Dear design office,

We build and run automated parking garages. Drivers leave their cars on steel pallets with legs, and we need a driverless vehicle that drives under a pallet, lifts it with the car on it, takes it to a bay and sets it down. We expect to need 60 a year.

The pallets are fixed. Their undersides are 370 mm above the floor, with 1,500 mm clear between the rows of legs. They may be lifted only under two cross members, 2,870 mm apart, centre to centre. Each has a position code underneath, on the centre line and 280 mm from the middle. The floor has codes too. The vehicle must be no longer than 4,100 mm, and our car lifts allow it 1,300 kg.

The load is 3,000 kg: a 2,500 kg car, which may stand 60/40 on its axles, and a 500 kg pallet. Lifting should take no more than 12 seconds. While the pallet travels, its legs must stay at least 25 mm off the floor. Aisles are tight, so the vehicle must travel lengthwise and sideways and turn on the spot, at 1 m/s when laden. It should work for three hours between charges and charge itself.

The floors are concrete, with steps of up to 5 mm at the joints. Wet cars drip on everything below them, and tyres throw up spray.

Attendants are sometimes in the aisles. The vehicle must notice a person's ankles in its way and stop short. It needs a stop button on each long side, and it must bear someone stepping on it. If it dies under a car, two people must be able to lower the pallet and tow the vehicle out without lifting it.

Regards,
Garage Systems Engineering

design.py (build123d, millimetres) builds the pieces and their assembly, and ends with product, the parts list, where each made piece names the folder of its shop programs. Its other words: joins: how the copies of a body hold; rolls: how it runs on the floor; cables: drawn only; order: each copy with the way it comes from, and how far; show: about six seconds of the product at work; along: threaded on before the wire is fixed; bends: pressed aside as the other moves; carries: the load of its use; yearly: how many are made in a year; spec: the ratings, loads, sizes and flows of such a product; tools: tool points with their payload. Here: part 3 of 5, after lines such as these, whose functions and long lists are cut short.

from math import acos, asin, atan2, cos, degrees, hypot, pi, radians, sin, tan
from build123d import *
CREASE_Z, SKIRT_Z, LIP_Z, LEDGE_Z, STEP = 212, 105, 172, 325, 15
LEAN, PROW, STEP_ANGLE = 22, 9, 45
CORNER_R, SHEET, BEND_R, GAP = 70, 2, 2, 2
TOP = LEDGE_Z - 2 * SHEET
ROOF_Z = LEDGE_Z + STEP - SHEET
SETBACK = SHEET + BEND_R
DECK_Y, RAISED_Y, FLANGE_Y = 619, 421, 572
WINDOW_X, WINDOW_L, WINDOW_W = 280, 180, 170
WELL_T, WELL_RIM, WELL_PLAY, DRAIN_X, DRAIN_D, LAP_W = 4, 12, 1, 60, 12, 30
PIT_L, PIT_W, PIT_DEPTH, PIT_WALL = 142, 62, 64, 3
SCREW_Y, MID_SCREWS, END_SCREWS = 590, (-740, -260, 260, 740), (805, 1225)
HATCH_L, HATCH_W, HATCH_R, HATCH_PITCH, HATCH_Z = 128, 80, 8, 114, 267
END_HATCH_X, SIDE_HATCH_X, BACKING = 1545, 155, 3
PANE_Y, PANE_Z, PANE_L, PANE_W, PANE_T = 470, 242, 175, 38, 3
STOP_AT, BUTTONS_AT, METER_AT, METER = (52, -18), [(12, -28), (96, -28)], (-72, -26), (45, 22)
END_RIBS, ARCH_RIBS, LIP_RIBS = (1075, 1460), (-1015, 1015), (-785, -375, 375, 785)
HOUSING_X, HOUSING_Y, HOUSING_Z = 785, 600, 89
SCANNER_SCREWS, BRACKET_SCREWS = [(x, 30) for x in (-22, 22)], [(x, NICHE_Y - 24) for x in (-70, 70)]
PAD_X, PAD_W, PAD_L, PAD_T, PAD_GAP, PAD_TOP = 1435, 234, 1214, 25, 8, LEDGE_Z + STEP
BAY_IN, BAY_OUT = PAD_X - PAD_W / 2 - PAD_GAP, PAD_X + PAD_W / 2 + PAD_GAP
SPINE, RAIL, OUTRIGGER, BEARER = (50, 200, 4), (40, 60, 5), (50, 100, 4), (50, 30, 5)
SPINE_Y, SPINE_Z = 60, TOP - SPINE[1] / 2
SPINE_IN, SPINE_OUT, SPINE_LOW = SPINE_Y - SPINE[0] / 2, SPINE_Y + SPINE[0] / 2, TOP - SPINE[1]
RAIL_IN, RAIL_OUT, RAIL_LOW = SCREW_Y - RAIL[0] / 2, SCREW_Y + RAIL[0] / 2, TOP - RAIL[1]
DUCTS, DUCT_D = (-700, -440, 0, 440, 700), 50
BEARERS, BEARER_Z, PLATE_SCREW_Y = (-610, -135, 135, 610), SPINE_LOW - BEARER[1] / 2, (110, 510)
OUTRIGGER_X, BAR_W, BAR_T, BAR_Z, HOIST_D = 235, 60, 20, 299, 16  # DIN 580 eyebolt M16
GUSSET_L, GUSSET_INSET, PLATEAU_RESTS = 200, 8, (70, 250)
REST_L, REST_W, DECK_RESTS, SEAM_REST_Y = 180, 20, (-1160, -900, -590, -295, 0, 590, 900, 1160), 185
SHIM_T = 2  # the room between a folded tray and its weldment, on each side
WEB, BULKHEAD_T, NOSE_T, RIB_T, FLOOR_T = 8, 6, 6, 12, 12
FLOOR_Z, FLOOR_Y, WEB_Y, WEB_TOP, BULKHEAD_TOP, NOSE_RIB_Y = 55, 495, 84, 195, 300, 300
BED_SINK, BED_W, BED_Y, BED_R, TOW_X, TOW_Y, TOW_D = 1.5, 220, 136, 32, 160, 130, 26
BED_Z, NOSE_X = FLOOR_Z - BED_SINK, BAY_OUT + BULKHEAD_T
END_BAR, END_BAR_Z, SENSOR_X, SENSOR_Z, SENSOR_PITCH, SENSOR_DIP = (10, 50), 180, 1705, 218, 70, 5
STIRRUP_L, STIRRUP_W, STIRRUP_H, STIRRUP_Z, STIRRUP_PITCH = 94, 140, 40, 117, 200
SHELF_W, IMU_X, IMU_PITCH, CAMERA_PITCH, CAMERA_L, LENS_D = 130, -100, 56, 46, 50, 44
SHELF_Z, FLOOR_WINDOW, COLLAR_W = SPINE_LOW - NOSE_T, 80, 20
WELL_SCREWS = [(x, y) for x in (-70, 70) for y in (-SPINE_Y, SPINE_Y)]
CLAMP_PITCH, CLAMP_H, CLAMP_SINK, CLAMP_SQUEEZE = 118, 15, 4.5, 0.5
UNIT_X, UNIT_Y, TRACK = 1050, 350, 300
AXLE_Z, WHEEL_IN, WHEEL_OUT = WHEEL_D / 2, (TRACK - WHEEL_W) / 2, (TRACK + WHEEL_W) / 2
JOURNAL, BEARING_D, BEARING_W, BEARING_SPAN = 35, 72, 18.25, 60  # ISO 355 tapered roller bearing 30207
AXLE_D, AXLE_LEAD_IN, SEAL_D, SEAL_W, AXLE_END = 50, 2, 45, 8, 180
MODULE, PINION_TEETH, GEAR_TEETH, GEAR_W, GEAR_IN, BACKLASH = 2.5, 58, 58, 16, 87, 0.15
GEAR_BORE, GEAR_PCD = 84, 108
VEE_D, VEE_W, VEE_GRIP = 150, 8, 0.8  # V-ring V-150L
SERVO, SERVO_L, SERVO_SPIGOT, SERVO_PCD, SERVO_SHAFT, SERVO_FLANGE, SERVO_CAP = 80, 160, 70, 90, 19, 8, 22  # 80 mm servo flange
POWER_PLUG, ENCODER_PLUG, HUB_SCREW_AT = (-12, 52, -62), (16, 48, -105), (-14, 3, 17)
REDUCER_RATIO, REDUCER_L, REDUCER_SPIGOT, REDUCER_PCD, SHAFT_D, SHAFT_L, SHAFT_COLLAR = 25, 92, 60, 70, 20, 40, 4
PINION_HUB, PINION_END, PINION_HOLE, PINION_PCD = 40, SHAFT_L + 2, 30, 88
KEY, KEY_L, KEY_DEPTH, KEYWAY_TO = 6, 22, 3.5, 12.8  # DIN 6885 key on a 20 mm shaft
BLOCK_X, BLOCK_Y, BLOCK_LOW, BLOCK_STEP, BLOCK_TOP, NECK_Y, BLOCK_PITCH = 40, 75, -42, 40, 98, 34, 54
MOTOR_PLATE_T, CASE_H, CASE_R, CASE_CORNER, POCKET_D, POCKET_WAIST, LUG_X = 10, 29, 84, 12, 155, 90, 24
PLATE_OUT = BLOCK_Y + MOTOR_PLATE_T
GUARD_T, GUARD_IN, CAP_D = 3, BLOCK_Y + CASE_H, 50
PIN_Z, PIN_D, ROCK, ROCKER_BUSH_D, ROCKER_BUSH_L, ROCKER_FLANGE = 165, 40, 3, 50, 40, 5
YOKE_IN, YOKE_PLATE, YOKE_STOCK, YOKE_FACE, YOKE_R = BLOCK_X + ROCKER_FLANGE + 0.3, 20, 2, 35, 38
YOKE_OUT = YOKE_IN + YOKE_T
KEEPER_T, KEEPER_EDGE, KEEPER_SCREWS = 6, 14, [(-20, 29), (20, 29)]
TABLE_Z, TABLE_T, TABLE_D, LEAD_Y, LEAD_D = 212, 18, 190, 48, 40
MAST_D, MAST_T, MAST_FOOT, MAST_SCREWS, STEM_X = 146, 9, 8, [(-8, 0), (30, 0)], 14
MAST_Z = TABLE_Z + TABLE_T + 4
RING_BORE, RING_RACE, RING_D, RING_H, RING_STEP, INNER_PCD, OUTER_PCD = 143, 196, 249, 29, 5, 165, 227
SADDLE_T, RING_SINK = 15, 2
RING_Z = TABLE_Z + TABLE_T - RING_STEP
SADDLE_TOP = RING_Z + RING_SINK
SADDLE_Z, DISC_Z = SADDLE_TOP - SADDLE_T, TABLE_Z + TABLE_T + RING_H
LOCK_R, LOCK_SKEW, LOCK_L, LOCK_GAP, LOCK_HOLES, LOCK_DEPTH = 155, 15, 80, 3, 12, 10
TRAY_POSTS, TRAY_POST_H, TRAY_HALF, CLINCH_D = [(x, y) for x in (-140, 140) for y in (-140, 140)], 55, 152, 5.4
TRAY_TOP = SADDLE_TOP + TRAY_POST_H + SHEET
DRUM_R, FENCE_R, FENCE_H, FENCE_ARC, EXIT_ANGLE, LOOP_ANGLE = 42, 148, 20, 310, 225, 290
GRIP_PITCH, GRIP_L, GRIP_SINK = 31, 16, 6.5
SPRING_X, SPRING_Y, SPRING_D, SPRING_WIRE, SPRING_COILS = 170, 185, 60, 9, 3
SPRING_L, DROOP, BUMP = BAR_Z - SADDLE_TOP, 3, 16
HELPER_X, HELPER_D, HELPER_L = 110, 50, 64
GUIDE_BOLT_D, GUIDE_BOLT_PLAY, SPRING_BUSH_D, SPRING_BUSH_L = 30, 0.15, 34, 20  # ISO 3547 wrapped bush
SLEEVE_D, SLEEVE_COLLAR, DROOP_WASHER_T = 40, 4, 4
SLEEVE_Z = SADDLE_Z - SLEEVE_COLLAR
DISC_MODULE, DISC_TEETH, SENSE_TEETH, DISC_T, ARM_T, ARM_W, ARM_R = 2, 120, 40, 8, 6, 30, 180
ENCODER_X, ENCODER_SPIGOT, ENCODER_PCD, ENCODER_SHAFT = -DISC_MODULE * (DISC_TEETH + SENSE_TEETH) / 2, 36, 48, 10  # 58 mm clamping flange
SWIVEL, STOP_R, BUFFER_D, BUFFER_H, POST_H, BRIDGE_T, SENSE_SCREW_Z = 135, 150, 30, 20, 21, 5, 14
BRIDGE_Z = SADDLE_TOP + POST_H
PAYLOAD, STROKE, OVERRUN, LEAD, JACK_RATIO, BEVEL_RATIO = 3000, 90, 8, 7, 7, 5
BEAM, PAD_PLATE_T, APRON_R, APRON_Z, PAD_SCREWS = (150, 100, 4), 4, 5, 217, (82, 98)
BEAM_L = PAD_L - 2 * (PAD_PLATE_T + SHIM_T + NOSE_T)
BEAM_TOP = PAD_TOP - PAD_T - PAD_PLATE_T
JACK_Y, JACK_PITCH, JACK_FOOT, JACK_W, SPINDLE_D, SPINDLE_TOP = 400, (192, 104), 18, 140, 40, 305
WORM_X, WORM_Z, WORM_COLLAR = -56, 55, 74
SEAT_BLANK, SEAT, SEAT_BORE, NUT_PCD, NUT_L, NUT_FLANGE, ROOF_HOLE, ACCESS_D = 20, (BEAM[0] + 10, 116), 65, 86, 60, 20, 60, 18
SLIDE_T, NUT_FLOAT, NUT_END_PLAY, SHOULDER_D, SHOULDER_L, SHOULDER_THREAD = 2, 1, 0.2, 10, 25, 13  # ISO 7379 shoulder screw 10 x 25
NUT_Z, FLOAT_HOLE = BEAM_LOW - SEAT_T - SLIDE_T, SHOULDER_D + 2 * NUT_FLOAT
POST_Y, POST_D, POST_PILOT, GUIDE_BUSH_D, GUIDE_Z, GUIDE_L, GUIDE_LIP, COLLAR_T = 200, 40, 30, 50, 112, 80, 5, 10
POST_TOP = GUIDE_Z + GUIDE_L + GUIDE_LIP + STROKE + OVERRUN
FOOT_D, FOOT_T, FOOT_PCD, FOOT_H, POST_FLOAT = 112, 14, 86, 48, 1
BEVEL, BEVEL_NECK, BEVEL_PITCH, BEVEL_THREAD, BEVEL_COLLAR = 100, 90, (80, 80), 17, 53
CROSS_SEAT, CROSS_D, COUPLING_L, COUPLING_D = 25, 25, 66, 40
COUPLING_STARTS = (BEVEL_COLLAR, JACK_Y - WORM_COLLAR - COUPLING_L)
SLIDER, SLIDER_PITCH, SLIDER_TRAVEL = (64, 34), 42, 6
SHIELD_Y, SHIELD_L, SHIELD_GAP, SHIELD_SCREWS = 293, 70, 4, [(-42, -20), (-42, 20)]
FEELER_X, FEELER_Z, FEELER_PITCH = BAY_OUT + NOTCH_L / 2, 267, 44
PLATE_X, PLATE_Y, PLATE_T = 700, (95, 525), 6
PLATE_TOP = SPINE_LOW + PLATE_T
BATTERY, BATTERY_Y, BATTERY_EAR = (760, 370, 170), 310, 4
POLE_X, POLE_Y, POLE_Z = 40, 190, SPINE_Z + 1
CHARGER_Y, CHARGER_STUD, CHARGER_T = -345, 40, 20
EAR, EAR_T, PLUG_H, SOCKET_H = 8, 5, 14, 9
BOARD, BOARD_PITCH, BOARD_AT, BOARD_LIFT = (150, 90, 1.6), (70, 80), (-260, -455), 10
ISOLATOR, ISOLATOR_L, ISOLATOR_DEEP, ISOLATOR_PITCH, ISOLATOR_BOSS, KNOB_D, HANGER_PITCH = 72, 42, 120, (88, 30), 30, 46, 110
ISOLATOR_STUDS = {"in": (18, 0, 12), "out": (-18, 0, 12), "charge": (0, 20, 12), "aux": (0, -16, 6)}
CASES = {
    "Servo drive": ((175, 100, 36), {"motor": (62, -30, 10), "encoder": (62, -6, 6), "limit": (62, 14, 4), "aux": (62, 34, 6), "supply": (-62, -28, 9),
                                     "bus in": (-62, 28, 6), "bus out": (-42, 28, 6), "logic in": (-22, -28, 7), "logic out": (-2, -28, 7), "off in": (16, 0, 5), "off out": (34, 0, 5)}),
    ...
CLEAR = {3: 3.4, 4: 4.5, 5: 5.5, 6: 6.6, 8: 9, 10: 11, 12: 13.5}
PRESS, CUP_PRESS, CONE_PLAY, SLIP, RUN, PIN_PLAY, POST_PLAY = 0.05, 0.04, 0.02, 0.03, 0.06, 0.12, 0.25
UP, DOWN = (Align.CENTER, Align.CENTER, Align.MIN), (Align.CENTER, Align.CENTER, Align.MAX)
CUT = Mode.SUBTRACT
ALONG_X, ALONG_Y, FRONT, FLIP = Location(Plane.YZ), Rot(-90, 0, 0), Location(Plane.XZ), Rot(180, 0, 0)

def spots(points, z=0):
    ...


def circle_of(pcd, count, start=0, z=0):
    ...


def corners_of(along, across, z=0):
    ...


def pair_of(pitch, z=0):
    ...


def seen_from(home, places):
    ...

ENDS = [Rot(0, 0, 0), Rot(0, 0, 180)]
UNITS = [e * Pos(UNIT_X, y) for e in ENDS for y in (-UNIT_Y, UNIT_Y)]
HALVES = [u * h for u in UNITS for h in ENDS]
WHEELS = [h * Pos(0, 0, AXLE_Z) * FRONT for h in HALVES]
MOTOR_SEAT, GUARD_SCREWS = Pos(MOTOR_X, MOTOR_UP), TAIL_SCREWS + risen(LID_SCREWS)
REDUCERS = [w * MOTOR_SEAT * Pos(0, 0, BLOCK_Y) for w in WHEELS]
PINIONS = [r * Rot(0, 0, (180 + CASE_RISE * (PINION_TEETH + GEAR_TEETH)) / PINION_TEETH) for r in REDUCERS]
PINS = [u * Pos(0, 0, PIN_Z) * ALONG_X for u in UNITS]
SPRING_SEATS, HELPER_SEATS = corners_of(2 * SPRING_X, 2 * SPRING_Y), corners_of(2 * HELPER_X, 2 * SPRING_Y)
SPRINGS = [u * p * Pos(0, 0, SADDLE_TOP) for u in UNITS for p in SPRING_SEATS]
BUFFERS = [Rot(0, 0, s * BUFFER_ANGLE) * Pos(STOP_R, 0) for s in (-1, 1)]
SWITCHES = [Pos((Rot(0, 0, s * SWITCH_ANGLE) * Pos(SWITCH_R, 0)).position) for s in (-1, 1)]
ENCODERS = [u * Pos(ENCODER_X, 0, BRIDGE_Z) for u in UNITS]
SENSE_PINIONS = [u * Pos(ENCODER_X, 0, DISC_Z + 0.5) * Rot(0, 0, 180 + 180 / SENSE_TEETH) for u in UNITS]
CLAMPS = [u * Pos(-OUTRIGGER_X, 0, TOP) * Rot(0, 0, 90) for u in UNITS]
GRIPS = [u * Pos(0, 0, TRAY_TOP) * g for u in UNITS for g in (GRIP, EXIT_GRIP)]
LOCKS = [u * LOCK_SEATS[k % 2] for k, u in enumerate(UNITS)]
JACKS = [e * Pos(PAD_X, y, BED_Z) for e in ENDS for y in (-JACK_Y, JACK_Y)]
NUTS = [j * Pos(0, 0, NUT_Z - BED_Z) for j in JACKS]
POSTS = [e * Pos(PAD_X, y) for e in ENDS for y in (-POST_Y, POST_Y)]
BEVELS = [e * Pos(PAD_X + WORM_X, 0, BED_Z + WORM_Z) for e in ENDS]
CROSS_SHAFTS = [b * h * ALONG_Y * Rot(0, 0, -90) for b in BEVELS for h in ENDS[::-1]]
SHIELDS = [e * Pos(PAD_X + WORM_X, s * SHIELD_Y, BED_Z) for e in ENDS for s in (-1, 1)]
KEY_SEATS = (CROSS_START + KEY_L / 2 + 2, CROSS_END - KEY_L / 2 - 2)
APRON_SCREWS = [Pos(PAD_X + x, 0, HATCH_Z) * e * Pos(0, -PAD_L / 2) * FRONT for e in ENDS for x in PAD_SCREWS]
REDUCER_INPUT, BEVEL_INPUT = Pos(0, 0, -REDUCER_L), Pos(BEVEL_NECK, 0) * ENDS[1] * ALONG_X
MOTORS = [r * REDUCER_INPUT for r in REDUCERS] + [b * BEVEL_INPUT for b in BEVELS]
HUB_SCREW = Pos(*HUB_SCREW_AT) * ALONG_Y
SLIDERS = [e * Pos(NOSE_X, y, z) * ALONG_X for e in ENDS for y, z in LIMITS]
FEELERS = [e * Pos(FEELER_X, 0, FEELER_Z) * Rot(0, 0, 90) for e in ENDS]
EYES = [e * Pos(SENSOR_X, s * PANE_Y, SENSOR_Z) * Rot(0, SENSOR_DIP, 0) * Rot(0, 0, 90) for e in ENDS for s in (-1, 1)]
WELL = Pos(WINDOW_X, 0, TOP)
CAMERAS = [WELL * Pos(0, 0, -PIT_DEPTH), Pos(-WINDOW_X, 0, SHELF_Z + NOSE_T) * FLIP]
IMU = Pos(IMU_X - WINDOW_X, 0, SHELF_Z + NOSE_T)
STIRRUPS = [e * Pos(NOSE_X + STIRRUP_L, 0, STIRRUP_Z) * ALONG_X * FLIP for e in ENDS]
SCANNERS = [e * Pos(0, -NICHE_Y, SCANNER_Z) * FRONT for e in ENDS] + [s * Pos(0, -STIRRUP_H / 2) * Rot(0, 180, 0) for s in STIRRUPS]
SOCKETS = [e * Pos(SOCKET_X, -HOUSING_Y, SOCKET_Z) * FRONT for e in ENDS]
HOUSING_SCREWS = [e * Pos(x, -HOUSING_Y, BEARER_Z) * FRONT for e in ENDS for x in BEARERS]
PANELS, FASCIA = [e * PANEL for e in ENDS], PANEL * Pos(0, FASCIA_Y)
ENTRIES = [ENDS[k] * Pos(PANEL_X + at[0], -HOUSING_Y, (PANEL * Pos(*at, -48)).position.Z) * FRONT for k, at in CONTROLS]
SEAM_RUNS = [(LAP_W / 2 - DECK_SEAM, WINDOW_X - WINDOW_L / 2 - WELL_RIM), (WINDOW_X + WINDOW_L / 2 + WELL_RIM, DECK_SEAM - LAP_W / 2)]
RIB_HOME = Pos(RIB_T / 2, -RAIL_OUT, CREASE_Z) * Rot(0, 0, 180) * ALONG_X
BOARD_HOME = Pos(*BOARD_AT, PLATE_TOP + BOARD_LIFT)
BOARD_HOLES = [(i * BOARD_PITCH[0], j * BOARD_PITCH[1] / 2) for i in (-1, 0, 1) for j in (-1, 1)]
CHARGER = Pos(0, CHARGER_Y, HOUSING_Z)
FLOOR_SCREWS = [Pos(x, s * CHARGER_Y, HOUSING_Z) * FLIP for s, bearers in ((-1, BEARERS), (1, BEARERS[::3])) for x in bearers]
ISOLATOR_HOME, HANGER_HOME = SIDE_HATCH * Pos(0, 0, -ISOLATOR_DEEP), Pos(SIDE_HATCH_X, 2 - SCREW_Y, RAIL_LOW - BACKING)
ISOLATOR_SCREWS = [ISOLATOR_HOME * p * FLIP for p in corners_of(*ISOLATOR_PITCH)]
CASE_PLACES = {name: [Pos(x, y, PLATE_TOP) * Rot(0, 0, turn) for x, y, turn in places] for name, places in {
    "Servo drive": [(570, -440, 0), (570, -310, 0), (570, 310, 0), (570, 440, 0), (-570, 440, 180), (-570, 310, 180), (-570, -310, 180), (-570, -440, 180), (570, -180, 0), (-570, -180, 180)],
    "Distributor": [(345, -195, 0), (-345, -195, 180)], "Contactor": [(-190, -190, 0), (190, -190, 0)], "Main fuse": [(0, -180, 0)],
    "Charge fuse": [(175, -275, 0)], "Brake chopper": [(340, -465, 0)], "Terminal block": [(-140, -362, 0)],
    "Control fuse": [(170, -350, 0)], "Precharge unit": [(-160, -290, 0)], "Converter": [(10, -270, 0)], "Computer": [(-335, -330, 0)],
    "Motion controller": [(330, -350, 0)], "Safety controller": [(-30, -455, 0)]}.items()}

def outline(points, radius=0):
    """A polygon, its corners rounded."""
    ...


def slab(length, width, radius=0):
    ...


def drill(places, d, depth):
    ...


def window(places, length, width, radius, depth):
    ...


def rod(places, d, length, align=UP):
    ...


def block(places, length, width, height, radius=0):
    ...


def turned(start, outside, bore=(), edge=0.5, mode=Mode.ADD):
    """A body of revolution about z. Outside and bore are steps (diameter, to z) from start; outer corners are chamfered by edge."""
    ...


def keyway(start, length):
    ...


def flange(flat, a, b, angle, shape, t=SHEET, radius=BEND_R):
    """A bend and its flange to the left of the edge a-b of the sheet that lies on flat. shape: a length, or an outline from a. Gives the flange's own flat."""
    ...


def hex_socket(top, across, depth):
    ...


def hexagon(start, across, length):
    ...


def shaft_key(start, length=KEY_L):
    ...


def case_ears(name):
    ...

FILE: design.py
def make_isolator_bracket():
    """Hangs under the side rail and sets the isolator square to its hatch."""
    face = HANGER_HOME.inverse() * ISOLATOR_HOME * Pos(0, 0, BACKING)
    half, edge = HANGER_PITCH / 2 + 10, face.position.Y - face.position.Z * tan(radians(LEAN)) - BACKING * tan(radians(90 + LEAN) / 2)
    with BuildPart() as part:
        extrude(outline([(-half, -9), (half, -9), (half, edge), (-half, edge)]), BACKING)
        flange(Pos(), (-half, edge), (half, edge), -90 - LEAN, ISOLATOR, BACKING)
        drill(pair_of(HANGER_PITCH, BACKING), CLEAR[5], BACKING)
        window([face * Pos(0, (ISOLATOR_BOSS + 2 - ISOLATOR) / 2)], ISOLATOR_BOSS + 2, ISOLATOR, ISOLATOR_BOSS / 2, BACKING)
        drill(seen_from(HANGER_HOME, ISOLATOR_SCREWS), 4, BACKING)
    return part.part


def make_interface_board():
    with BuildPart() as part:
        extrude(slab(*BOARD[:2]), BOARD[2])
        drill(spots(BOARD_HOLES, BOARD[2]), 3.2, BOARD[2])
    return part.part



def make_servo_stator():
    with BuildPart() as part:
        block([Pos(0, 0, SERVO_CAP - SERVO_L)], SERVO, SERVO, SERVO_L - SERVO_CAP, 8)
        rod([Pos(0, 0, -SERVO_L)], SERVO_SPIGOT, SERVO_CAP)
        window(corners_of(SERVO, SERVO, -SERVO_FLANGE), 30, 30, 7, SERVO_L)
        rod([Pos()], SERVO_SPIGOT - SLIP, 3)
        drill(circle_of(SERVO_PCD, 4, 45), CLEAR[6], SERVO_FLANGE)
        for (x, y, z), size in ((POWER_PLUG, 20), (ENCODER_PLUG, 14)):
            block([Pos(x, SERVO / 2, z - 13) * ALONG_Y], size, 26, y + size / 2 - SERVO / 2, 2)
        turned(8 - SERVO_L, [(15.1, -112), (62, -104), (15.1, -90), (46, -16), (SERVO_SHAFT + 0.1, 3)], edge=0, mode=CUT)
    return part.part


def make_servo_rotor():
    with BuildPart() as part:
        turned(9 - SERVO_L, [(15, -111.9), (60, -104.1), (15, -88), (44, -18), (SERVO_SHAFT, 35)], edge=0)
        block([Pos(SERVO_SHAFT / 2 - 0.5, 0, 10)], KEY, KEY, KEY_L)
    return part.part


def servo_seat(motor):
    """The recess and tapped holes for an 80 mm servo flange, and the key hole over the clamping hub."""
    drill([motor * FLIP], SERVO_SPIGOT, 4)
    drill([motor * FLIP * p for p in circle_of(SERVO_PCD, 4, 45)], 6, 15)
    drill([motor * HUB_SCREW * FLIP], 10, SERVO / 2)


def input_hub(length):
    """The keyed, slit clamping hub on a servo's shaft, with the gear that it drives."""
    turned(5, [(40, 42), (20, length)], edge=0)
    drill([Pos(0, 0, 37)], SERVO_SHAFT, 37)
    window([Pos(SERVO_SHAFT / 2 - 0.2, 0, 37)], KEY, KEY, 0, 37)
    window([Pos(-SERVO_SHAFT, 0, 30)], 2 * SERVO_SHAFT, 1.5, 0, 30)
    drill([HUB_SCREW * FLIP], 9, 20)
    drill([HUB_SCREW], CLEAR[5], HUB_SCREW_AT[1])
    drill([HUB_SCREW], 5, 24)


def make_reducer_case():
    with BuildPart() as part:
        turned(-REDUCER_L, [(SERVO - 1, 0), (REDUCER_SPIGOT - SLIP, 3)])
        block([Pos(0, 0, -REDUCER_L)], SERVO, SERVO, 30, 8)
        servo_seat(REDUCER_INPUT)
        drill(circle_of(REDUCER_PCD, 4, 45), 6, 13)
        turned(-REDUCER_L, [(40.1, -46), (57, -17.9), (25.1, 3)], edge=0, mode=CUT)
    return part.part


def make_reducer_sun():
    with BuildPart() as part:
        input_hub(62)
    return part.part


def make_reducer_output():
    with BuildPart() as part:
        turned(-40, [(56, -18), (25, SHAFT_COLLAR), (SHAFT_D, SHAFT_L)])
        drill([Pos(0, 0, -40) * FLIP], 20.5, 12)
        shaft_key(SHAFT_COLLAR + 2, 32)
        drill([Pos(0, 0, SHAFT_L)], 8, 17)
    return part.part


def make_bevel_case():
    with BuildPart() as part:
        block([Pos(0, 0, -WORM_Z)], BEVEL, BEVEL, WORM_Z + BEVEL / 2, 6)
        block([ALONG_X], SERVO, SERVO, BEVEL_NECK, 8)
        servo_seat(BEVEL_INPUT)
        drill([Pos(BEVEL_NECK, 0) * ALONG_X], 40.1, BEVEL_NECK)
        drill([ALONG_Y * Pos(0, 0, BEVEL / 2)], 35.1, BEVEL)
        drill([ALONG_Y * Pos(0, 0, 25.1)], 84, 50.2)
        drill([p * FLIP for p in corners_of(*BEVEL_PITCH, -WORM_Z)], 8, BEVEL_THREAD)
    return part.part


def make_bevel_pinion():
    with BuildPart() as part:
        input_hub(66)
    return part.part


def make_bevel_output():
    half = BEVEL_COLLAR + CROSS_SEAT
    with BuildPart() as part:
        turned(-half, [(SHAFT_D - SLIP, -BEVEL_COLLAR), (35, 11), (82, 25), (35, BEVEL_COLLAR), (SHAFT_D - SLIP, half)])
        shaft_key(2 - half)
        shaft_key(half - KEY_L - 2)
    return part.part


def make_jack_housing():
    neck, worm = NUT_Z - NUT_FLANGE - OVERRUN - BED_Z, Pos(WORM_X, 0, WORM_Z) * ALONG_Y
    with BuildPart() as part:
        extrude(slab(JACK_PITCH[0] + 26, JACK_W, 12), JACK_FOOT)
        turned(0, [(126, 95), (100, 105), (70, neck)], edge=3)
        rod([worm], 56, JACK_W, Align.CENTER)
        drill(corners_of(*JACK_PITCH, JACK_FOOT), CLEAR[12], JACK_FOOT)
        turned(14, [(SPINDLE_D + 0.1, 25), (68.1, 42), (86, 68), (SPINDLE_D + 0.1, neck)], edge=0, mode=CUT)
        drill([worm * Pos(0, 0, JACK_W / 2)], CROSS_D + 0.1, JACK_W)
        drill([worm * Pos(0, 0, 30.1)], 28, 60.2)
    return part.part


def make_jack_spindle():
    with BuildPart() as part:
        turned(15, [(SPINDLE_D, 25), (68, 43), (85, 67.9), (SPINDLE_D, SPINDLE_TOP - BED_Z)])
    return part.part


def make_jack_worm():
    """A ratchet from under the skirt on its outer end winds the lift by hand, 1 mm a turn."""
    half = WORM_COLLAR + CROSS_SEAT
    with BuildPart() as part:
        turned(-half, [(SHAFT_D - SLIP, -WORM_COLLAR), (CROSS_D, -30), (26, 30), (CROSS_D, WORM_COLLAR)])
        shaft_key(2 - half)
        hexagon(WORM_COLLAR, 17, CROSS_SEAT)
    return part.part


def make_jack_nut():
    with BuildPart() as part:
        turned(-NUT_FLANGE, [(NUT_PCD + 20, 0), (SEAT_BORE - 2 * NUT_FLOAT, NUT_L - NUT_FLANGE)], [(SPINDLE_D + 0.1, NUT_L - NUT_FLANGE)], 1)
        drill(circle_of(NUT_PCD, 4, 45), 8, NUT_FLANGE)
    return part.part


def make_key():
    with BuildPart() as part:
        with BuildSketch():
            SlotOverall(KEY_L, KEY, rotation=90)
        extrude(amount=KEY)
    return part.part


def make_coupling():  # both hubs, their set screws and the spider as one solid
    far = COUPLING_L - CROSS_SEAT
    with BuildPart() as part:
        turned(0, [(COUPLING_D, CROSS_SEAT), (COUPLING_D - 2, far), (COUPLING_D, COUPLING_L)], [(SHAFT_D, CROSS_SEAT + 2), (SHAFT_D - 2, far - 2), (SHAFT_D, COUPLING_L)])
        keyway(0, CROSS_SEAT)
        keyway(far, CROSS_SEAT)
    return part.part


def make_spring_bush():
    with BuildPart() as part:
        turned(-SPRING_BUSH_L, [(SPRING_BUSH_D + PRESS, 0)], [(GUIDE_BOLT_D, 0)])
    return part.part


def make_rocker_bush():
    with BuildPart() as part:
        turned(ROCKER_FLANGE - ROCKER_BUSH_L, [(ROCKER_BUSH_D + PRESS, 0), (65, ROCKER_FLANGE)], [(PIN_D, ROCKER_FLANGE)])
    return part.part


def make_guide_bush():
    with BuildPart() as part:
        turned(0, [(GUIDE_BUSH_D + PRESS, GUIDE_L)], [(POST_D, GUIDE_L)])
    return part.part


def make_helper_spring():  # body and steel stud as one solid
    with BuildPart() as part:
        turned(1 - SADDLE_T, [(10, 0), (HELPER_D, HELPER_L)], edge=1)
    return part.part


def make_vee_ring():  # drawn nearly as stretched on its hub
    with BuildPart() as part:
        revolve(Plane.XZ * Pos(VEE_D / 2, 0) * outline([(-VEE_GRIP, 3), (0, 3), (5.5, 0), (6.5, 0), (2, 3.5), (6.5, 3.5), (6.5, VEE_W), (-VEE_GRIP, VEE_W)]), Axis.Z)
    return part.part


def make_grease_cap():
    with BuildPart() as part:
        turned(-GUARD_T - 0.6, [(CAP_D + 2, -GUARD_T), (CAP_D, 0), (CAP_D + 8, 3), (CAP_D, 26)], edge=0)
        drill([Pos(0, 0, 23)], PINION_HUB + 4, 30)
    return part.part


def make_outer_race():
    with BuildPart() as part:
        turned(0, [(RING_D, RING_H)], [(RING_RACE + 1, 11.95), (RING_RACE + 10.1, 22.05), (RING_RACE + 1, RING_H)])
        drill(circle_of(OUTER_PCD, 6, 30, RING_H), 10, RING_H)
    return part.part


def make_inner_race():
    top = RING_H + RING_STEP
    with BuildPart() as part:
        turned(RING_STEP, [(RING_RACE - 1, 12), (RING_RACE + 10, 22), (RING_RACE - 1, top)], [(RING_BORE, top)])
        drill(circle_of(INNER_PCD, 6, 0, top), CLEAR[10], top)
    return part.part


def make_bearing_cone():
    with BuildPart() as part:
        revolve(Plane.XZ * outline([(JOURNAL / 2, 1), (JOURNAL / 2 + 1, 0), (26, 0), (32, 3.25), (28.25, 17), (JOURNAL / 2, 17)]), Axis.Z)
    return part.part


def make_bearing_cup():
    with BuildPart() as part:
        revolve(Plane.XZ * outline([(32.03, 3.25), (BEARING_D / 2, 3.25), (BEARING_D / 2, BEARING_W - 1), (BEARING_D / 2 - 1, BEARING_W), (28.28, BEARING_W), (28.28, 17)]), Axis.Z)
    return part.part


def make_hub_seal():
    with BuildPart() as part:
        turned(-SEAL_W, [(BEARING_D, 0)], [(BEARING_D - 8, -2), (SEAL_D, 0)])
    return part.part


def make_hub_cap():
    with BuildPart() as part:
        turned(-SEAL_W, [(BEARING_D, 0)])
        drill([Pos(0, 0, -2)], BEARING_D - 6, SEAL_W)
    return part.part


def make_locknut():
    with BuildPart() as part:
        turned(0, [(44, 2), (52, 9)], [(JOURNAL, 9)])
        window(circle_of(52, 4, 0, 9), 4, 5, 0, 9)
    return part.part


def make_retainer():
    with BuildPart() as part:
        turned(0, [(30, 3)], [(8.4, 3)], 0)
    return part.part


def make_droop_washer():
    with BuildPart() as part:
        turned(0, [(SLEEVE_D, DROOP_WASHER_T)], [(8.4, DROOP_WASHER_T)], 0)
    return part.part


def make_beam_screw():
    with BuildPart() as part:
        turned(-SHOULDER_L - SHOULDER_THREAD, [(8, -SHOULDER_L), (SHOULDER_D, 0), (16, 7)], edge=0)
        hex_socket(7, 5, 4)
    return part.part


def make_encoder_case():
    with BuildPart() as part:
        turned(-36, [(58, 0), (ENCODER_SPIGOT - SLIP, 10)])
        rod([Pos(0, 0, -12) * ALONG_Y], 12, 41)
        drill([Pos(0, 0, 10)], ENCODER_SHAFT + 0.05, 31)
        drill(circle_of(ENCODER_PCD, 3, 60), 3, 7)
    return part.part


def make_encoder_shaft():
    with BuildPart() as part:
        turned(-20, [(ENCODER_SHAFT - 0.02, 30)])
        window([Pos(ENCODER_SHAFT / 2, 0, 30)], 2, ENCODER_SHAFT, 0, 15)
    return part.part


def make_buffer():
    with BuildPart() as part:
        turned(0, [(BUFFER_D, BUFFER_H)], [(10.5, BUFFER_H)])
    return part.part


def make_proximity_switch(d, ahead, behind, across):
    # A threaded barrel, by which its gap is set, and its lock nut on z = 0, as one solid
    with BuildPart() as part:
        turned(-behind, [(d, ahead)])
        with BuildSketch():
            RegularPolygon(across / 2, 6, major_radius=False)
        extrude(amount=4)
    return part.part


def make_swivel_switch():
    return make_proximity_switch(8, DISC_Z + DISC_T - 1 - BRIDGE_Z - BRIDGE_T, 10, 13)


def make_lift_switch():
    return make_proximity_switch(12, 28, 18, 17)


def make_grommet(hole, wall, bore, lip):
    with BuildPart() as part:
        turned(-wall - lip, [(hole + 2 * lip, -wall), (hole, 0), (hole + 2 * lip, lip)], [(bore, lip)])
    return part.part


def make_tape(length, width, gap):  # drawn as squeezed in its gap
    with BuildPart() as part:
        extrude(slab(length, width), gap)
    return part.part


def make_seam_tape(k):
    return make_tape(SEAM_RUNS[k][1] - SEAM_RUNS[k][0], STEP, GAP)


def make_wall_seal():
    return make_tape(RAIL_IN - SPINE_OUT - 5, 20, UNIT_X - OUTRIGGER_X - OUTRIGGER[0] / 2 - HOUSING_X)


def make_well_seal():  # drawn as squeezed in its gap
    with BuildPart() as part:
        extrude(slab(WINDOW_L + 2 * WELL_RIM, WINDOW_W + 2 * WELL_RIM, 8), SHEET)
        window([Pos(0, 0, SHEET)], WINDOW_L, WINDOW_W, 4, SHEET)
    return part.part

def make_camera_collar():  # drawn as squeezed in its gap
    """Shades the floor camera and closes the housing round its window."""
    height = SHELF_Z - HOUSING_Z - SHEET
    with BuildPart() as part:
        extrude(slab(FLOOR_WINDOW + 2 * COLLAR_W, FLOOR_WINDOW + 2 * COLLAR_W, 10), height)
        window([Pos(0, 0, height)], FLOOR_WINDOW, FLOOR_WINDOW, 10, height)
    return part.part


def make_lap_seal():
    """Stuck under the end deck's edge; the middle decks press its free half flat."""
    crest = RAISED_Y + BEND_R * tan(radians(STEP_ANGLE) / 2)
    half = [(crest, 0), (crest + STEP, -STEP), (RAIL_IN, -STEP), (RAIL_IN, -STEP - 3), (crest + STEP - 1, -STEP - 3), (crest - 1, -3)]
    with BuildPart() as part:
        with BuildSketch(Plane.YZ) as sketch:
            add(outline([*half, *((-y, z) for y, z in half[::-1])]))
            fillet(sketch.vertices().filter_by(lambda v: abs(v.X) < RAIL_IN - 1), SETBACK)
        extrude(amount=LAP_W / 2, both=True)
    return part.part


def make_drain_hose():
    with BuildPart() as part:
        turned(HOUSING_Z - 5 - TOP + PIT_DEPTH, [(DRAIN_D, 0)], [(DRAIN_D - 4, 0)], 0)
    return part.part


def make_case(size, plugs):
    """A bought case with two ears and a keyed plug for each lead."""
    length, width, height = size
    with BuildPart() as part:
        extrude(slab(length + 4 * EAR, width, 3), EAR_T)
        extrude(slab(length, width, 3), height)
        drill(pair_of(length + 2 * EAR, EAR_T), CLEAR[4], EAR_T)
        for x, y, d in plugs.values():
            block([Pos(x, y, height)], d + 8, d + 8, PLUG_H - 6)
            rod([Pos(x, y, height)], d + 3, PLUG_H)
    return part.part


def make_inertial_unit():
    return make_case((IMU_PITCH - 2 * EAR, 40, 24), {"lead": (0, 0, 6)})


def make_pallet_sensor():
    return make_case((FEELER_PITCH - 2 * EAR, 18, PAD_TOP - 2 - FEELER_Z), {})


def make_obstacle_sensor():
    with BuildPart() as part:
        extrude(slab(SENSOR_PITCH + 20, 36, 3), 40)
        drill([p * FLIP for p in pair_of(SENSOR_PITCH)], 4, 9)
        rod([Pos(0, 0, 20) * ALONG_Y], 12, 18 + PLUG_H)
        rod([p * FRONT for p in pair_of(44, PANE_Z - SENSOR_Z)], 22, 20)
    return part.part


def make_camera():
    with BuildPart() as part:
        block([Pos(0, 0, -CAMERA_L)], 58, 58, CAMERA_L, 4)
        turned(-CAMERA_L - PLUG_H, [(12, -1), (LENS_D, 14)], edge=1)
        drill([Pos(0, 0, 14)], 20, 3)
        drill(corners_of(CAMERA_PITCH, CAMERA_PITCH), 4, 13)
    return part.part


def make_scanner_base():
    with BuildPart() as part:
        block([Pos(0, 0, 30) * ALONG_Y], 60, 60, 40, 5)
        rod([Pos(-42, 20, 45) * ALONG_X], 12, 14)
        drill([p * FLIP for p in spots(SCANNER_SCREWS)], 4, 10)
    return part.part


def make_scanner_hood():
    with BuildPart() as part:
        revolve(Plane.XZ * outline([(0, 0), (28, 0), (28, 6), (23, 40), (20, 46), (0, 46)]), Axis.Z)
    return part.part


def make_wall_socket():
    with BuildPart() as part:
        turned(-20, [(16, 0), (26, 4), (15, 10)])
        block([Pos(0, 0, 8)], 18, 16, 15, 3)
        rod([Pos(6, 0, 15) * ALONG_X], 13, 28)
    return part.part


def make_service_socket():
    with BuildPart() as part:
        turned(-27, [(15, -12), (16, 0), (22, 4), (18, 17)], edge=1)
    return part.part


def make_stop_button():
    with BuildPart() as part:
        turned(-40, [(21, -14), (22, 0), (30, 6), (20, 14)])
        revolve(Plane.XZ * outline([(0, 14), (22, 14), (22, 20), (18, 25), (9, 28), (0, 28)]), Axis.Z)
    return part.part


def make_push_button():
    with BuildPart() as part:
        turned(-27, [(15, -12), (16, 0), (21, 4), (17, 9)], edge=1)
    return part.part


def make_charge_meter():
    with BuildPart() as part:
        block([Pos(0, 0, -27)], METER[0] + 0.3, METER[1] + 0.3, 27, 1)
        extrude(slab(METER[0] + 6, METER[1] + 6, 2), 3)
        window([Pos(0, 0, 3)], METER[0] - 4, METER[1] - 4, 1, 1)
    return part.part


def make_antenna():
    with BuildPart() as part:
        revolve(Plane.XZ * outline([(0, -12), (6, -12), (6, 0), (12, 0), (12, 4), (7, 22), (4, 25), (0, 25)]), Axis.Z)
    return part.part


def make_thin_nut(d, across):
    with BuildPart() as part:
        with BuildSketch():
            RegularPolygon(across / 2, 6, major_radius=False)
            Circle(d / 2, mode=CUT)
        extrude(amount=4)
    return part.part


def make_battery():
    """Its angled plugs are pushed on from above, in a step of the case."""
    poles = Pos(0, POLE_Y - BATTERY_Y, POLE_Z - PLATE_TOP)
    with BuildPart() as part:
        extrude(slab(*BATTERY[:2], 10), BATTERY[2])
        block(pair_of(2 * BEARERS[2]), 80, PLATE_Y[1] - PLATE_Y[0], BATTERY_EAR, 5)
        drill(corners_of(2 * BEARERS[2], PLATE_SCREW_Y[1] - PLATE_SCREW_Y[0], BATTERY_EAR), 6, BATTERY_EAR)
        window([Pos(0, -BATTERY[1] / 2, BATTERY[2])], 180, 320, 10, PLATE_TOP + BATTERY[2] - POLE_Z + 20)
        rod([poles * p * Pos(0, 50, -20) for p in pair_of(2 * POLE_X)], 30, 36)
        rod([poles * p * ALONG_Y for p in pair_of(2 * POLE_X)], 20, 50)
        block([poles * Pos(0, 15, -20)], 16, 30, 42, 3)
        window(pair_of(BATTERY[0] - 120, BATTERY[2]), 40, 130, 10, 20)
    return part.part


def make_isolator():
    """Its extension shaft passes under the side rail to a knob in the middle of the near side hatch."""
    with BuildPart() as part:
        block([Pos(0, 0, -ISOLATOR_L)], ISOLATOR, ISOLATOR, ISOLATOR_L, 6)
        block([Pos(0, 0, -EAR_T)], *(p + 2 * EAR for p in ISOLATOR_PITCH), EAR_T, 4)
        turned(-1, [(ISOLATOR_BOSS, 10), (10, ISOLATOR_DEEP - 30), (KNOB_D, ISOLATOR_DEEP - 24)], edge=1)
        block([Pos(0, 0, ISOLATOR_DEEP - 24)], KNOB_D - 4, 12, 16, 4)
        drill(corners_of(*ISOLATOR_PITCH), CLEAR[4], EAR_T)
        for x, y, d in ISOLATOR_STUDS.values():
            rod([Pos(x, y, -ISOLATOR_L)], d + 6, PLUG_H, DOWN)
    return part.part


def make_charging_block():
    with BuildPart() as part:
        block([Pos(0, 0, -CHARGER_T)], 2 * BEARERS[2] + 30, 90, CHARGER_T, 8)
        block(pair_of(120, -CHARGER_T - 8), 100, 60, 8, 6)
        rod(pair_of(2 * CHARGER_STUD), 22, PLATE_TOP + 20 - HOUSING_Z)
        rod(pair_of(2 * CHARGER_STUD), 25.6, 15)
        drill(pair_of(2 * BEARERS[2]), CLEAR[5], CHARGER_T)
    return part.part


def make_cover_screw(d, length):
    with BuildPart() as part:
        turned(-length, [(d, 0), (30, 6)], edge=0)
        fillet(part.edges().filter_by(GeomType.CIRCLE).sort_by(Axis.Z)[-1], 2.5)
        hex_socket(6, 4, 3)
    return part.part


def make_screw(standard, d, length):
    with BuildPart() as part:
        if standard == "ISO4762":
            turned(-length, [(d, 0), ({3: 5.5, 4: 7, 5: 8.5, 6: 10, 8: 13, 10: 16, 12: 18}[d], d)], edge=0)
            hex_socket(d, 0.8 * d, 0.55 * d)
        elif standard == "ISO7380":
            r = {3: 5.7, 4: 7.6, 5: 9.5, 6: 10.5, 8: 14, 10: 17.5}[d] / 2
            with BuildSketch(Plane.XZ):
                with BuildLine():
                    Polyline((0.4 * r, 0.55 * d), (0, 0.55 * d), (0, -length), (d / 2, -length), (d / 2, 0), (r, 0))
                    RadiusArc((r, 0), (0.4 * r, 0.55 * d), -1.1 * r)
                make_face()
            revolve(axis=Axis.Z)
            hex_socket(0.55 * d, 0.58 * d, 0.35 * d)
        elif standard == "ISO4017":
            turned(-length, [(d, 0)], edge=0)
            hexagon(0, *{8: (13, 5.3)}[d])
        elif standard == "ISO4026":
            turned(-length, [(d, 0)])
            hex_socket(0, 0.5 * d, 0.7 * d)
        else:
            revolve(Plane.XZ * outline([(0, 0), (0, -length), (d / 2, -length), (d / 2, -0.62 * d), (1.12 * d, 0)]), Axis.Z)
            hex_socket(0, 0.6 * d, 0.4 * d)
    return part.part


def make_standoff():
    with BuildPart() as part:
        turned(0, [(4.2, BOARD_LIFT + PLATE_T)], [(3, BOARD_LIFT + PLATE_T)], 0)
    return part.part


def make_jam_nut():
    with BuildPart() as part:
        hexagon(0, 13, 6.8)
        drill([FLIP], 8, 6.8)
    return part.part


def make_clinch_nut():
    with BuildPart() as part:
        turned(-0.9, [(CLINCH_D, 0), (7.9, 2)], [(4, 2)], 0)
    return part.part


def make_tray_post():
    with BuildPart() as part:
        hexagon(0, 10, TRAY_POST_H)
        rod([Pos()], 6, 10, DOWN)
        drill([Pos(0, 0, TRAY_POST_H)], 6, 12)
    return part.part


def make_housing_shim():  # the pack, chosen to fill the gap, as one leaf
    with BuildPart() as part:
        extrude(slab(30, 24, 2), SHIM_T)
        window([Pos(0, -12, SHIM_T)], CLEAR[8], 24 + CLEAR[8], 4, SHIM_T)
    return part.part


def make_pad_shim():  # peeled until the tray drops over it with 0.2 to spare, and drawn with the screw tight
    with BuildPart() as part:
        turned(0, [(15, SHIM_T)], [(CLEAR[6], SHIM_T)], 0)
    return part.part


def make_mast_insert():
    with BuildPart() as part:
        turned(-8, [(5, 0)], [(4, 0)], 0)
    return part.part


# Where the copies stand

def each(outer, inner):
    return [a * b for a in outer for b in inner]


def raised(places, z):
    return [p * Pos(0, 0, z) for p in places]


ACROSS, ON_EDGE = Rot(0, 0, 90), Pos(0, WEB / 2) * FRONT
SPINES = [Pos(0, s * SPINE_Y, SPINE_Z) for s in (-1, 1)]
REST = Pos(0, REST_W / 2, (TOP + ROOF_Z) / 2) * FRONT
HUB_BEARINGS = each(WHEELS, [Pos(0, 0, WHEEL_IN), Pos(0, 0, WHEEL_IN + BEARING_SPAN) * FLIP])
BOLT_ENDS = each(SPRINGS, [Pos(0, 0, SLEEVE_Z - DROOP - SADDLE_TOP) * FLIP])
SEAM_TAPES = [Pos(sum(run) / 2, GAP / 2, TOP + STEP / 2) * FRONT for run in SEAM_RUNS]
PLACES = {
    "Spine beam": SPINES,
    "Diaphragm": each(ENDS, [Pos(UNIT_X + x - WEB / 2, 0, SPINE_Z) * ALONG_X for x in (-OUTRIGGER_X, OUTRIGGER_X)]),
    "Camera shelf": [Pos(-WINDOW_X, 0, SHELF_Z)],
    "Outrigger": each(ENDS, [Pos(UNIT_X + x, s * SPINE_OUT, TOP - OUTRIGGER[1] / 2) * Rot(0, 0, 90 * s) for s in (-1, 1) for x in (-OUTRIGGER_X, OUTRIGGER_X)]),
    "Spring bar": each(UNITS, [Pos(0, s * SPRING_Y, BAR_Z) for s in (-1, 1)]),
    "Side rail": each(ENDS, [Pos(0, -SCREW_Y, TOP - RAIL[1] / 2)]),
    "Bearer": [Pos(x, 0, BEARER_Z) * ACROSS for x in BEARERS],
    "Bearer plug": raised(HOUSING_SCREWS, -SHEET - SHIM_T - WEB),
    "Inner bulkhead": each(ENDS, [Pos(BAY_IN, 0, FLOOR_Z) * ALONG_X]),
    "Outer bulkhead": each(ENDS, [Pos(BAY_OUT, 0, FLOOR_Z) * ALONG_X]),
    "Lift floor": each(ENDS, [Pos(PAD_X, 0, FLOOR_Z)]),
    "Lift web": each(ENDS, [Pos(PAD_X, s * WEB_Y + WEB / 2, FLOOR_Z) * FRONT for s in (-1, 1)]),
    "Knee": each(ENDS, [Pos(UNIT_X - OUTRIGGER_X - OUTRIGGER[0] / 2 + GUSSET_INSET + WEB / 2, s * SPINE_OUT, TOP - OUTRIGGER[1]) * Rot(0, 0, 90 * s) * ON_EDGE for s in (-1, 1)]),
    "Heel": each(ENDS, [Pos(BAY_IN, s * (SPINE_OUT - GUSSET_INSET - WEB / 2), SPINE_LOW) * ENDS[1] * ON_EDGE for s in (-1, 1)]),
    "Deck rest": [Pos(x, s * SPINE_Y) * REST for s in (-1, 1) for x in DECK_RESTS],
    "Seam rest": each(ENDS, [Pos(UNIT_X - OUTRIGGER_X, s * SEAM_REST_Y) * ACROSS * REST for s in (-1, 1)]),
    "Bay bar": each(ENDS, [Pos(BAY_IN + BULKHEAD_T, s * (RAIL_OUT - END_BAR[0] / 2), END_BAR_Z) for s in (-1, 1)]),
    "Nose rib": each(ENDS, [Pos(NOSE_X, s * NOSE_RIB_Y + NOSE_T / 2, TOP - NOSE_T) * FRONT for s in (-1, 1)]),
    "Nose frame": each(ENDS, [Pos(BAY_OUT, 0, TOP - NOSE_T)]),
    "Sensor shelf": each(EYES, [Pos(0, 0, -NOSE_T) * ACROSS.inverse()]),
    "Arch rib": each(ENDS, [Pos(x, 0) * RIB_HOME for x in (*ARCH_RIBS, -END_RIBS[0], END_RIBS[0])]),
    "Bay rib": each(ENDS, [Pos(END_RIBS[1], 0) * e * RIB_HOME for e in ENDS]),
    "Short rib": each(ENDS, [Pos(x, 0) * RIB_HOME for x in LIP_RIBS]),
    "Grommet": each(each(SPINES, ENDS), [Pos(x, -SPINE[0] / 2) * FRONT for x in DUCTS]),
    "Cable clamp": CLAMPS,
    "Clamp screw": each(CLAMPS, pair_of(CLAMP_PITCH, CLAMP_H - CLAMP_SINK)),

    "Saddle": raised(UNITS, SADDLE_Z),
    "Spring sleeve": SPRINGS,
    "Spring bush": each(SPRINGS, [Pos(0, 0, SPRING_L - BUMP), Pos(0, 0, SLEEVE_Z - SADDLE_TOP) * FLIP]),
    "Spring": SPRINGS,
    "Helper spring": each(raised(UNITS, SADDLE_TOP), HELPER_SEATS),
    "Guide bolt": each(UNITS, [Pos(0, s * SPRING_Y) * p for s in (-1, 1) for p in pair_of(2 * SPRING_X, SADDLE_TOP)]),
    "Droop washer": BOLT_ENDS,
    "Droop screw": raised(BOLT_ENDS, DROOP_WASHER_T),
    "Slewing outer ring": raised(UNITS, RING_Z),
    "Slewing inner ring": raised(UNITS, RING_Z),
    "Saddle screw": each(each(UNITS, circle_of(OUTER_PCD, 6, 30, SADDLE_Z)), [FLIP]),
    "Turntable": raised(UNITS, TABLE_Z),
    "Yoke cheek": each(HALVES, [Pos(YOKE_IN, 0, PIN_Z) * ALONG_X]),
    "Swivel disc": raised(UNITS, DISC_Z),
    "Stop arm": raised(UNITS, DISC_Z + DISC_T),
    "Turntable screw": each(UNITS, circle_of(INNER_PCD, 6, 0, DISC_Z + DISC_T + ARM_T)),
    "Lead mast": raised(UNITS, MAST_Z),
    "Mast screw": each(UNITS, spots(MAST_SCREWS, MAST_Z + MAST_FOOT)),
    "Mast insert": each(GRIPS[::2], pair_of(GRIP_PITCH)),
    "Tray post": each(UNITS, spots(TRAY_POSTS, SADDLE_TOP)),
    "Lead tray": raised(UNITS, TRAY_TOP - SHEET),
    "Lead fence": each(UNITS, [Pos(0, 0, TRAY_TOP) * Rot(0, 0, EXIT_ANGLE + 5 + FENCE_ARC)]),
    "Tray nut": each(each(GRIPS[1::2], pair_of(GRIP_PITCH, -SHEET)), [FLIP]),
    "Tray screw": each(UNITS, spots(TRAY_POSTS, TRAY_TOP)),
    "Lead clamp": GRIPS[::2],
    "Lead clamp screw": each(GRIPS[::2], pair_of(GRIP_PITCH, FENCE_H - GRIP_SINK)),
    "Exit clamp": GRIPS[1::2],
    "Exit clamp screw": each(GRIPS[1::2], pair_of(GRIP_PITCH, FENCE_H - GRIP_SINK)),
    "Lock screw": raised(LOCKS, TABLE_D / 2 + LOCK_GAP + LOCK_L - LOCK_R),
    "Jam nut": LOCKS,
    "Bridge post": each(raised(UNITS, SADDLE_TOP), BUFFERS),
    "Encoder bridge": raised(UNITS, BRIDGE_Z),
    "Buffer": each(raised(UNITS, BRIDGE_Z + BRIDGE_T), BUFFERS),
    "Buffer screw": each(raised(UNITS, BRIDGE_Z + BRIDGE_T + BUFFER_H), BUFFERS),
    "Swivel switch": each(raised(UNITS, BRIDGE_Z + BRIDGE_T), SWITCHES),
    "Encoder case": ENCODERS,
    "Encoder shaft": raised(SENSE_PINIONS, BRIDGE_Z - DISC_Z - 0.5),
    "Encoder screw": each(ENCODERS, circle_of(ENCODER_PCD, 3, 60, BRIDGE_T)),
    "Encoder pinion": SENSE_PINIONS,
    "Pinion set screw": each(SENSE_PINIONS, [Pos(ENCODER_SHAFT / 2 - 1 + 10, 0, SENSE_SCREW_Z) * ALONG_X]),
    "Rocker pin": PINS,
    "Keeper": raised(PINS, YOKE_OUT),
    "Keeper screw": each(PINS, spots(KEEPER_SCREWS, YOKE_OUT + KEEPER_T)),
    "Carrier": raised(UNITS, AXLE_Z),
    "Rocker bush": each(HALVES, [Pos(BLOCK_X, 0, PIN_Z) * ALONG_X]),
    "Axle": WHEELS[::2],
    "Axle set screw": each(UNITS, [Pos((AXLE_D - SLIP) / 2 + 16, 0, AXLE_Z) * ALONG_X]),
    "Motor plate": raised(WHEELS, BLOCK_Y),
    "Carrier screw": each(WHEELS, corners_of(BLOCK_PITCH, BLOCK_PITCH, PLATE_OUT)),
    "Reducer case": REDUCERS,
    "Reducer sun": MOTORS[:8],
    "Reducer output": PINIONS,
    "Reducer screw": each(REDUCERS, circle_of(REDUCER_PCD, 4, 45, MOTOR_PLATE_T)),
    "Servo stator": MOTORS,
    "Servo rotor": MOTORS,
    "Hub screw": each(MOTORS, [HUB_SCREW]),
    "Servo screw": each(each(MOTORS, circle_of(SERVO_PCD, 4, 45, -SERVO_FLANGE)), [FLIP]),
    "Gear guard": raised(WHEELS, GUARD_IN),
    "Guard screw": each(WHEELS, spots(GUARD_SCREWS, GUARD_IN + GUARD_T)),
    "Grease cap": raised(REDUCERS, CASE_H + GUARD_T),
    "Pinion": PINIONS,
    "Retainer": raised(PINIONS, PINION_END),
    "Retainer screw": raised(PINIONS, PINION_END + 3),
    "Wheel hub": raised(WHEELS, WHEEL_IN),
    "Tyre": raised(WHEELS, WHEEL_IN),
    "V-ring": raised(WHEELS, GUARD_IN + GUARD_T),
    "Wheel gear": each(WHEELS, [Pos(0, 0, GEAR_IN) * ENDS[1]]),
    "Gear screw": each(each(WHEELS, circle_of(GEAR_PCD, 4, 45, GEAR_IN)), [FLIP]),
    "Bearing cone": HUB_BEARINGS,
    "Bearing cup": HUB_BEARINGS,
    "Hub seal": each(WHEELS, [Pos(0, 0, GEAR_IN + 1) * FLIP]),
    "Locknut": raised(WHEELS, WHEEL_IN + BEARING_SPAN),
    "Hub cap": raised(WHEELS, WHEEL_OUT - 1),

    "Bevel gearbox": BEVELS,
    "Bevel pinion": MOTORS[8:],
    "Bevel output": CROSS_SHAFTS[::2],
    "Gearbox screw": each(each(BEVELS, corners_of(*BEVEL_PITCH, BED_SINK - FLOOR_T - WORM_Z)), [FLIP]),
    "Cross shaft": CROSS_SHAFTS,
    "Key": each(CROSS_SHAFTS, [Pos(SHAFT_D / 2 - KEY_DEPTH, 0, z) * ALONG_X for z in KEY_SEATS]),
    "Coupling": each(CROSS_SHAFTS, [Pos(0, 0, z) for z in COUPLING_STARTS]),
    "Coupling guard": SHIELDS,
    "Coupling guard screw": each(SHIELDS, spots(SHIELD_SCREWS, SHEET)),
    "Jack housing": JACKS,
    "Jack spindle": JACKS,
    "Jack worm": raised(CROSS_SHAFTS, JACK_Y),
    "Jack nut": NUTS,
    "Jack foot screw": each(JACKS, corners_of(*JACK_PITCH, JACK_FOOT)),
    "Guide foot": raised(POSTS, BED_Z),
    "Guide post": raised(POSTS, BED_Z),
    "Guide foot screw": each(POSTS, circle_of(FOOT_PCD, 4, 45, BED_Z + FOOT_T)),
    "Stop collar": raised(POSTS, POST_TOP),
    "Collar screw": raised(POSTS, POST_TOP + COLLAR_T),
    "Lift beam": each(ENDS, [Pos(PAD_X, 0, BEAM_TOP - BEAM[1] / 2) * ACROSS]),
    "Beam cap": each(ENDS, [Pos(PAD_X, y, HATCH_Z) * FRONT for y in (-BEAM_L / 2, BEAM_L / 2 + NOSE_T)]),
    "Pad plate": each(ENDS, [Pos(PAD_X, 0, BEAM_TOP)]),
    "Pad screw": each(ENDS, APRON_SCREWS),
    "Pad shim": raised(each(ENDS, APRON_SCREWS), -PAD_PLATE_T - SHIM_T),
    "Pad": each(ENDS, [Pos(PAD_X, 0, PAD_TOP - PAD_T)]),
    "Slide washer": NUTS,
    "Nut seat": raised(NUTS, SLIDE_T),
    "Beam screw": each(NUTS, circle_of(NUT_PCD, 4, 45, SHOULDER_L)),
    "Guide sleeve": raised(POSTS, GUIDE_Z),
    "Guide bush": raised(POSTS, GUIDE_Z),
    "Sensor tab": each(FEELERS, [Pos(0, 0, -NOSE_T) * ACROSS.inverse()]),
    "Pallet sensor": FEELERS,
    "Pallet sensor screw": each(FEELERS, pair_of(FEELER_PITCH, EAR_T)),
    "Switch slider": SLIDERS,
    "Slider screw": each(SLIDERS, pair_of(SLIDER_PITCH, NOSE_T)),
    "Lift switch": raised(SLIDERS, NOSE_T),

    "Control plate": [Pos(0, -BATTERY_Y, SPINE_LOW)],
    "Battery plate": [Pos(0, BATTERY_Y, SPINE_LOW)],
    "Plate screw": [Pos(x, s * y, PLATE_TOP) for s in (-1, 1) for x in BEARERS[::2 + s] for y in PLATE_SCREW_Y],
    "Battery": [Pos(0, BATTERY_Y, PLATE_TOP)],
    "Battery screw": [Pos(x, y, PLATE_TOP + BATTERY_EAR) for x in BEARERS[1:3] for y in PLATE_SCREW_Y],
    "Isolator": [ISOLATOR_HOME],
    "Isolator screw": raised(ISOLATOR_SCREWS, EAR_T),
    "Isolator bracket": [HANGER_HOME],
    "Isolator bracket screw": each([HANGER_HOME * FLIP], pair_of(HANGER_PITCH)),
    **CASE_PLACES,
    "Case screw": raised([p for name in CASES for p in case_ears(name)], EAR_T),
    "Interface board": [BOARD_HOME],
    "Standoff": each([BOARD_HOME], spots(BOARD_HOLES, -BOARD_LIFT - PLATE_T)),
    "Board screw": each([BOARD_HOME], spots(BOARD_HOLES, BOARD[2])),
    "Charging block": [CHARGER],
    "Charging block screw": each([CHARGER * FLIP], pair_of(2 * BEARERS[2], CHARGER_T)),
    "Camera": CAMERAS,
    "Camera screw": [p for c, t in zip(CAMERAS, (WELL_T, NOSE_T)) for p in each([c], corners_of(CAMERA_PITCH, CAMERA_PITCH, t))],
    "Camera well": [WELL],
    "Well screw": each([WELL], spots(WELL_SCREWS, WELL_T)),
    "Well seal": [Pos(WINDOW_X, 0, ROOF_Z - SHEET)],
    "Drain hose": [CAMERAS[0] * Pos(DRAIN_X, 0)],
    "Inertial unit": [IMU],
    "Obstacle sensor": EYES,
    "Sensor screw": each([IMU], pair_of(IMU_PITCH, EAR_T)) + each(each(EYES, [FLIP]), pair_of(SENSOR_PITCH, NOSE_T)),
    "Scanner bracket": raised(ENDS[::-1], HOUSING_Z + SHEET),
    "Bracket screw": each(each(ENDS[::-1], spots(BRACKET_SCREWS, HOUSING_Z)), [FLIP]),
    "Scanner stirrup": STIRRUPS,
    "Stirrup screw": each(each(STIRRUPS, pair_of(STIRRUP_PITCH, STIRRUP_L - BACKING)), [FLIP]),
    "Scanner base": SCANNERS,
    "Scanner hood": each(SCANNERS, [Pos(0, 40, 30) * ALONG_Y]),
    "Scanner screw": each(each(SCANNERS, spots(SCANNER_SCREWS, -BACKING)), [FLIP]),
    "Wall socket": SOCKETS,
    "Service socket": [PANELS[1] * Pos(*METER_AT)],
    "Socket nut": each(raised([*SOCKETS, PANELS[1] * Pos(*METER_AT)], -SHEET), [FLIP]),

    "Housing": [Pos(0, 0, HOUSING_Z)],
    "Housing screw": HOUSING_SCREWS,
    "Housing shim": raised(HOUSING_SCREWS, -SHEET - SHIM_T),
    "Floor screw": FLOOR_SCREWS,
    "Camera collar": [Pos(-WINDOW_X, 0, HOUSING_Z + SHEET)],
    "Lead grommet": ENTRIES,
    "Wall seal": each(ENDS, [Pos(HOUSING_X, s * (RAIL_IN + SPINE_OUT) / 2, RAIL_LOW - 16) * ALONG_X for s in (-1, 1)]),
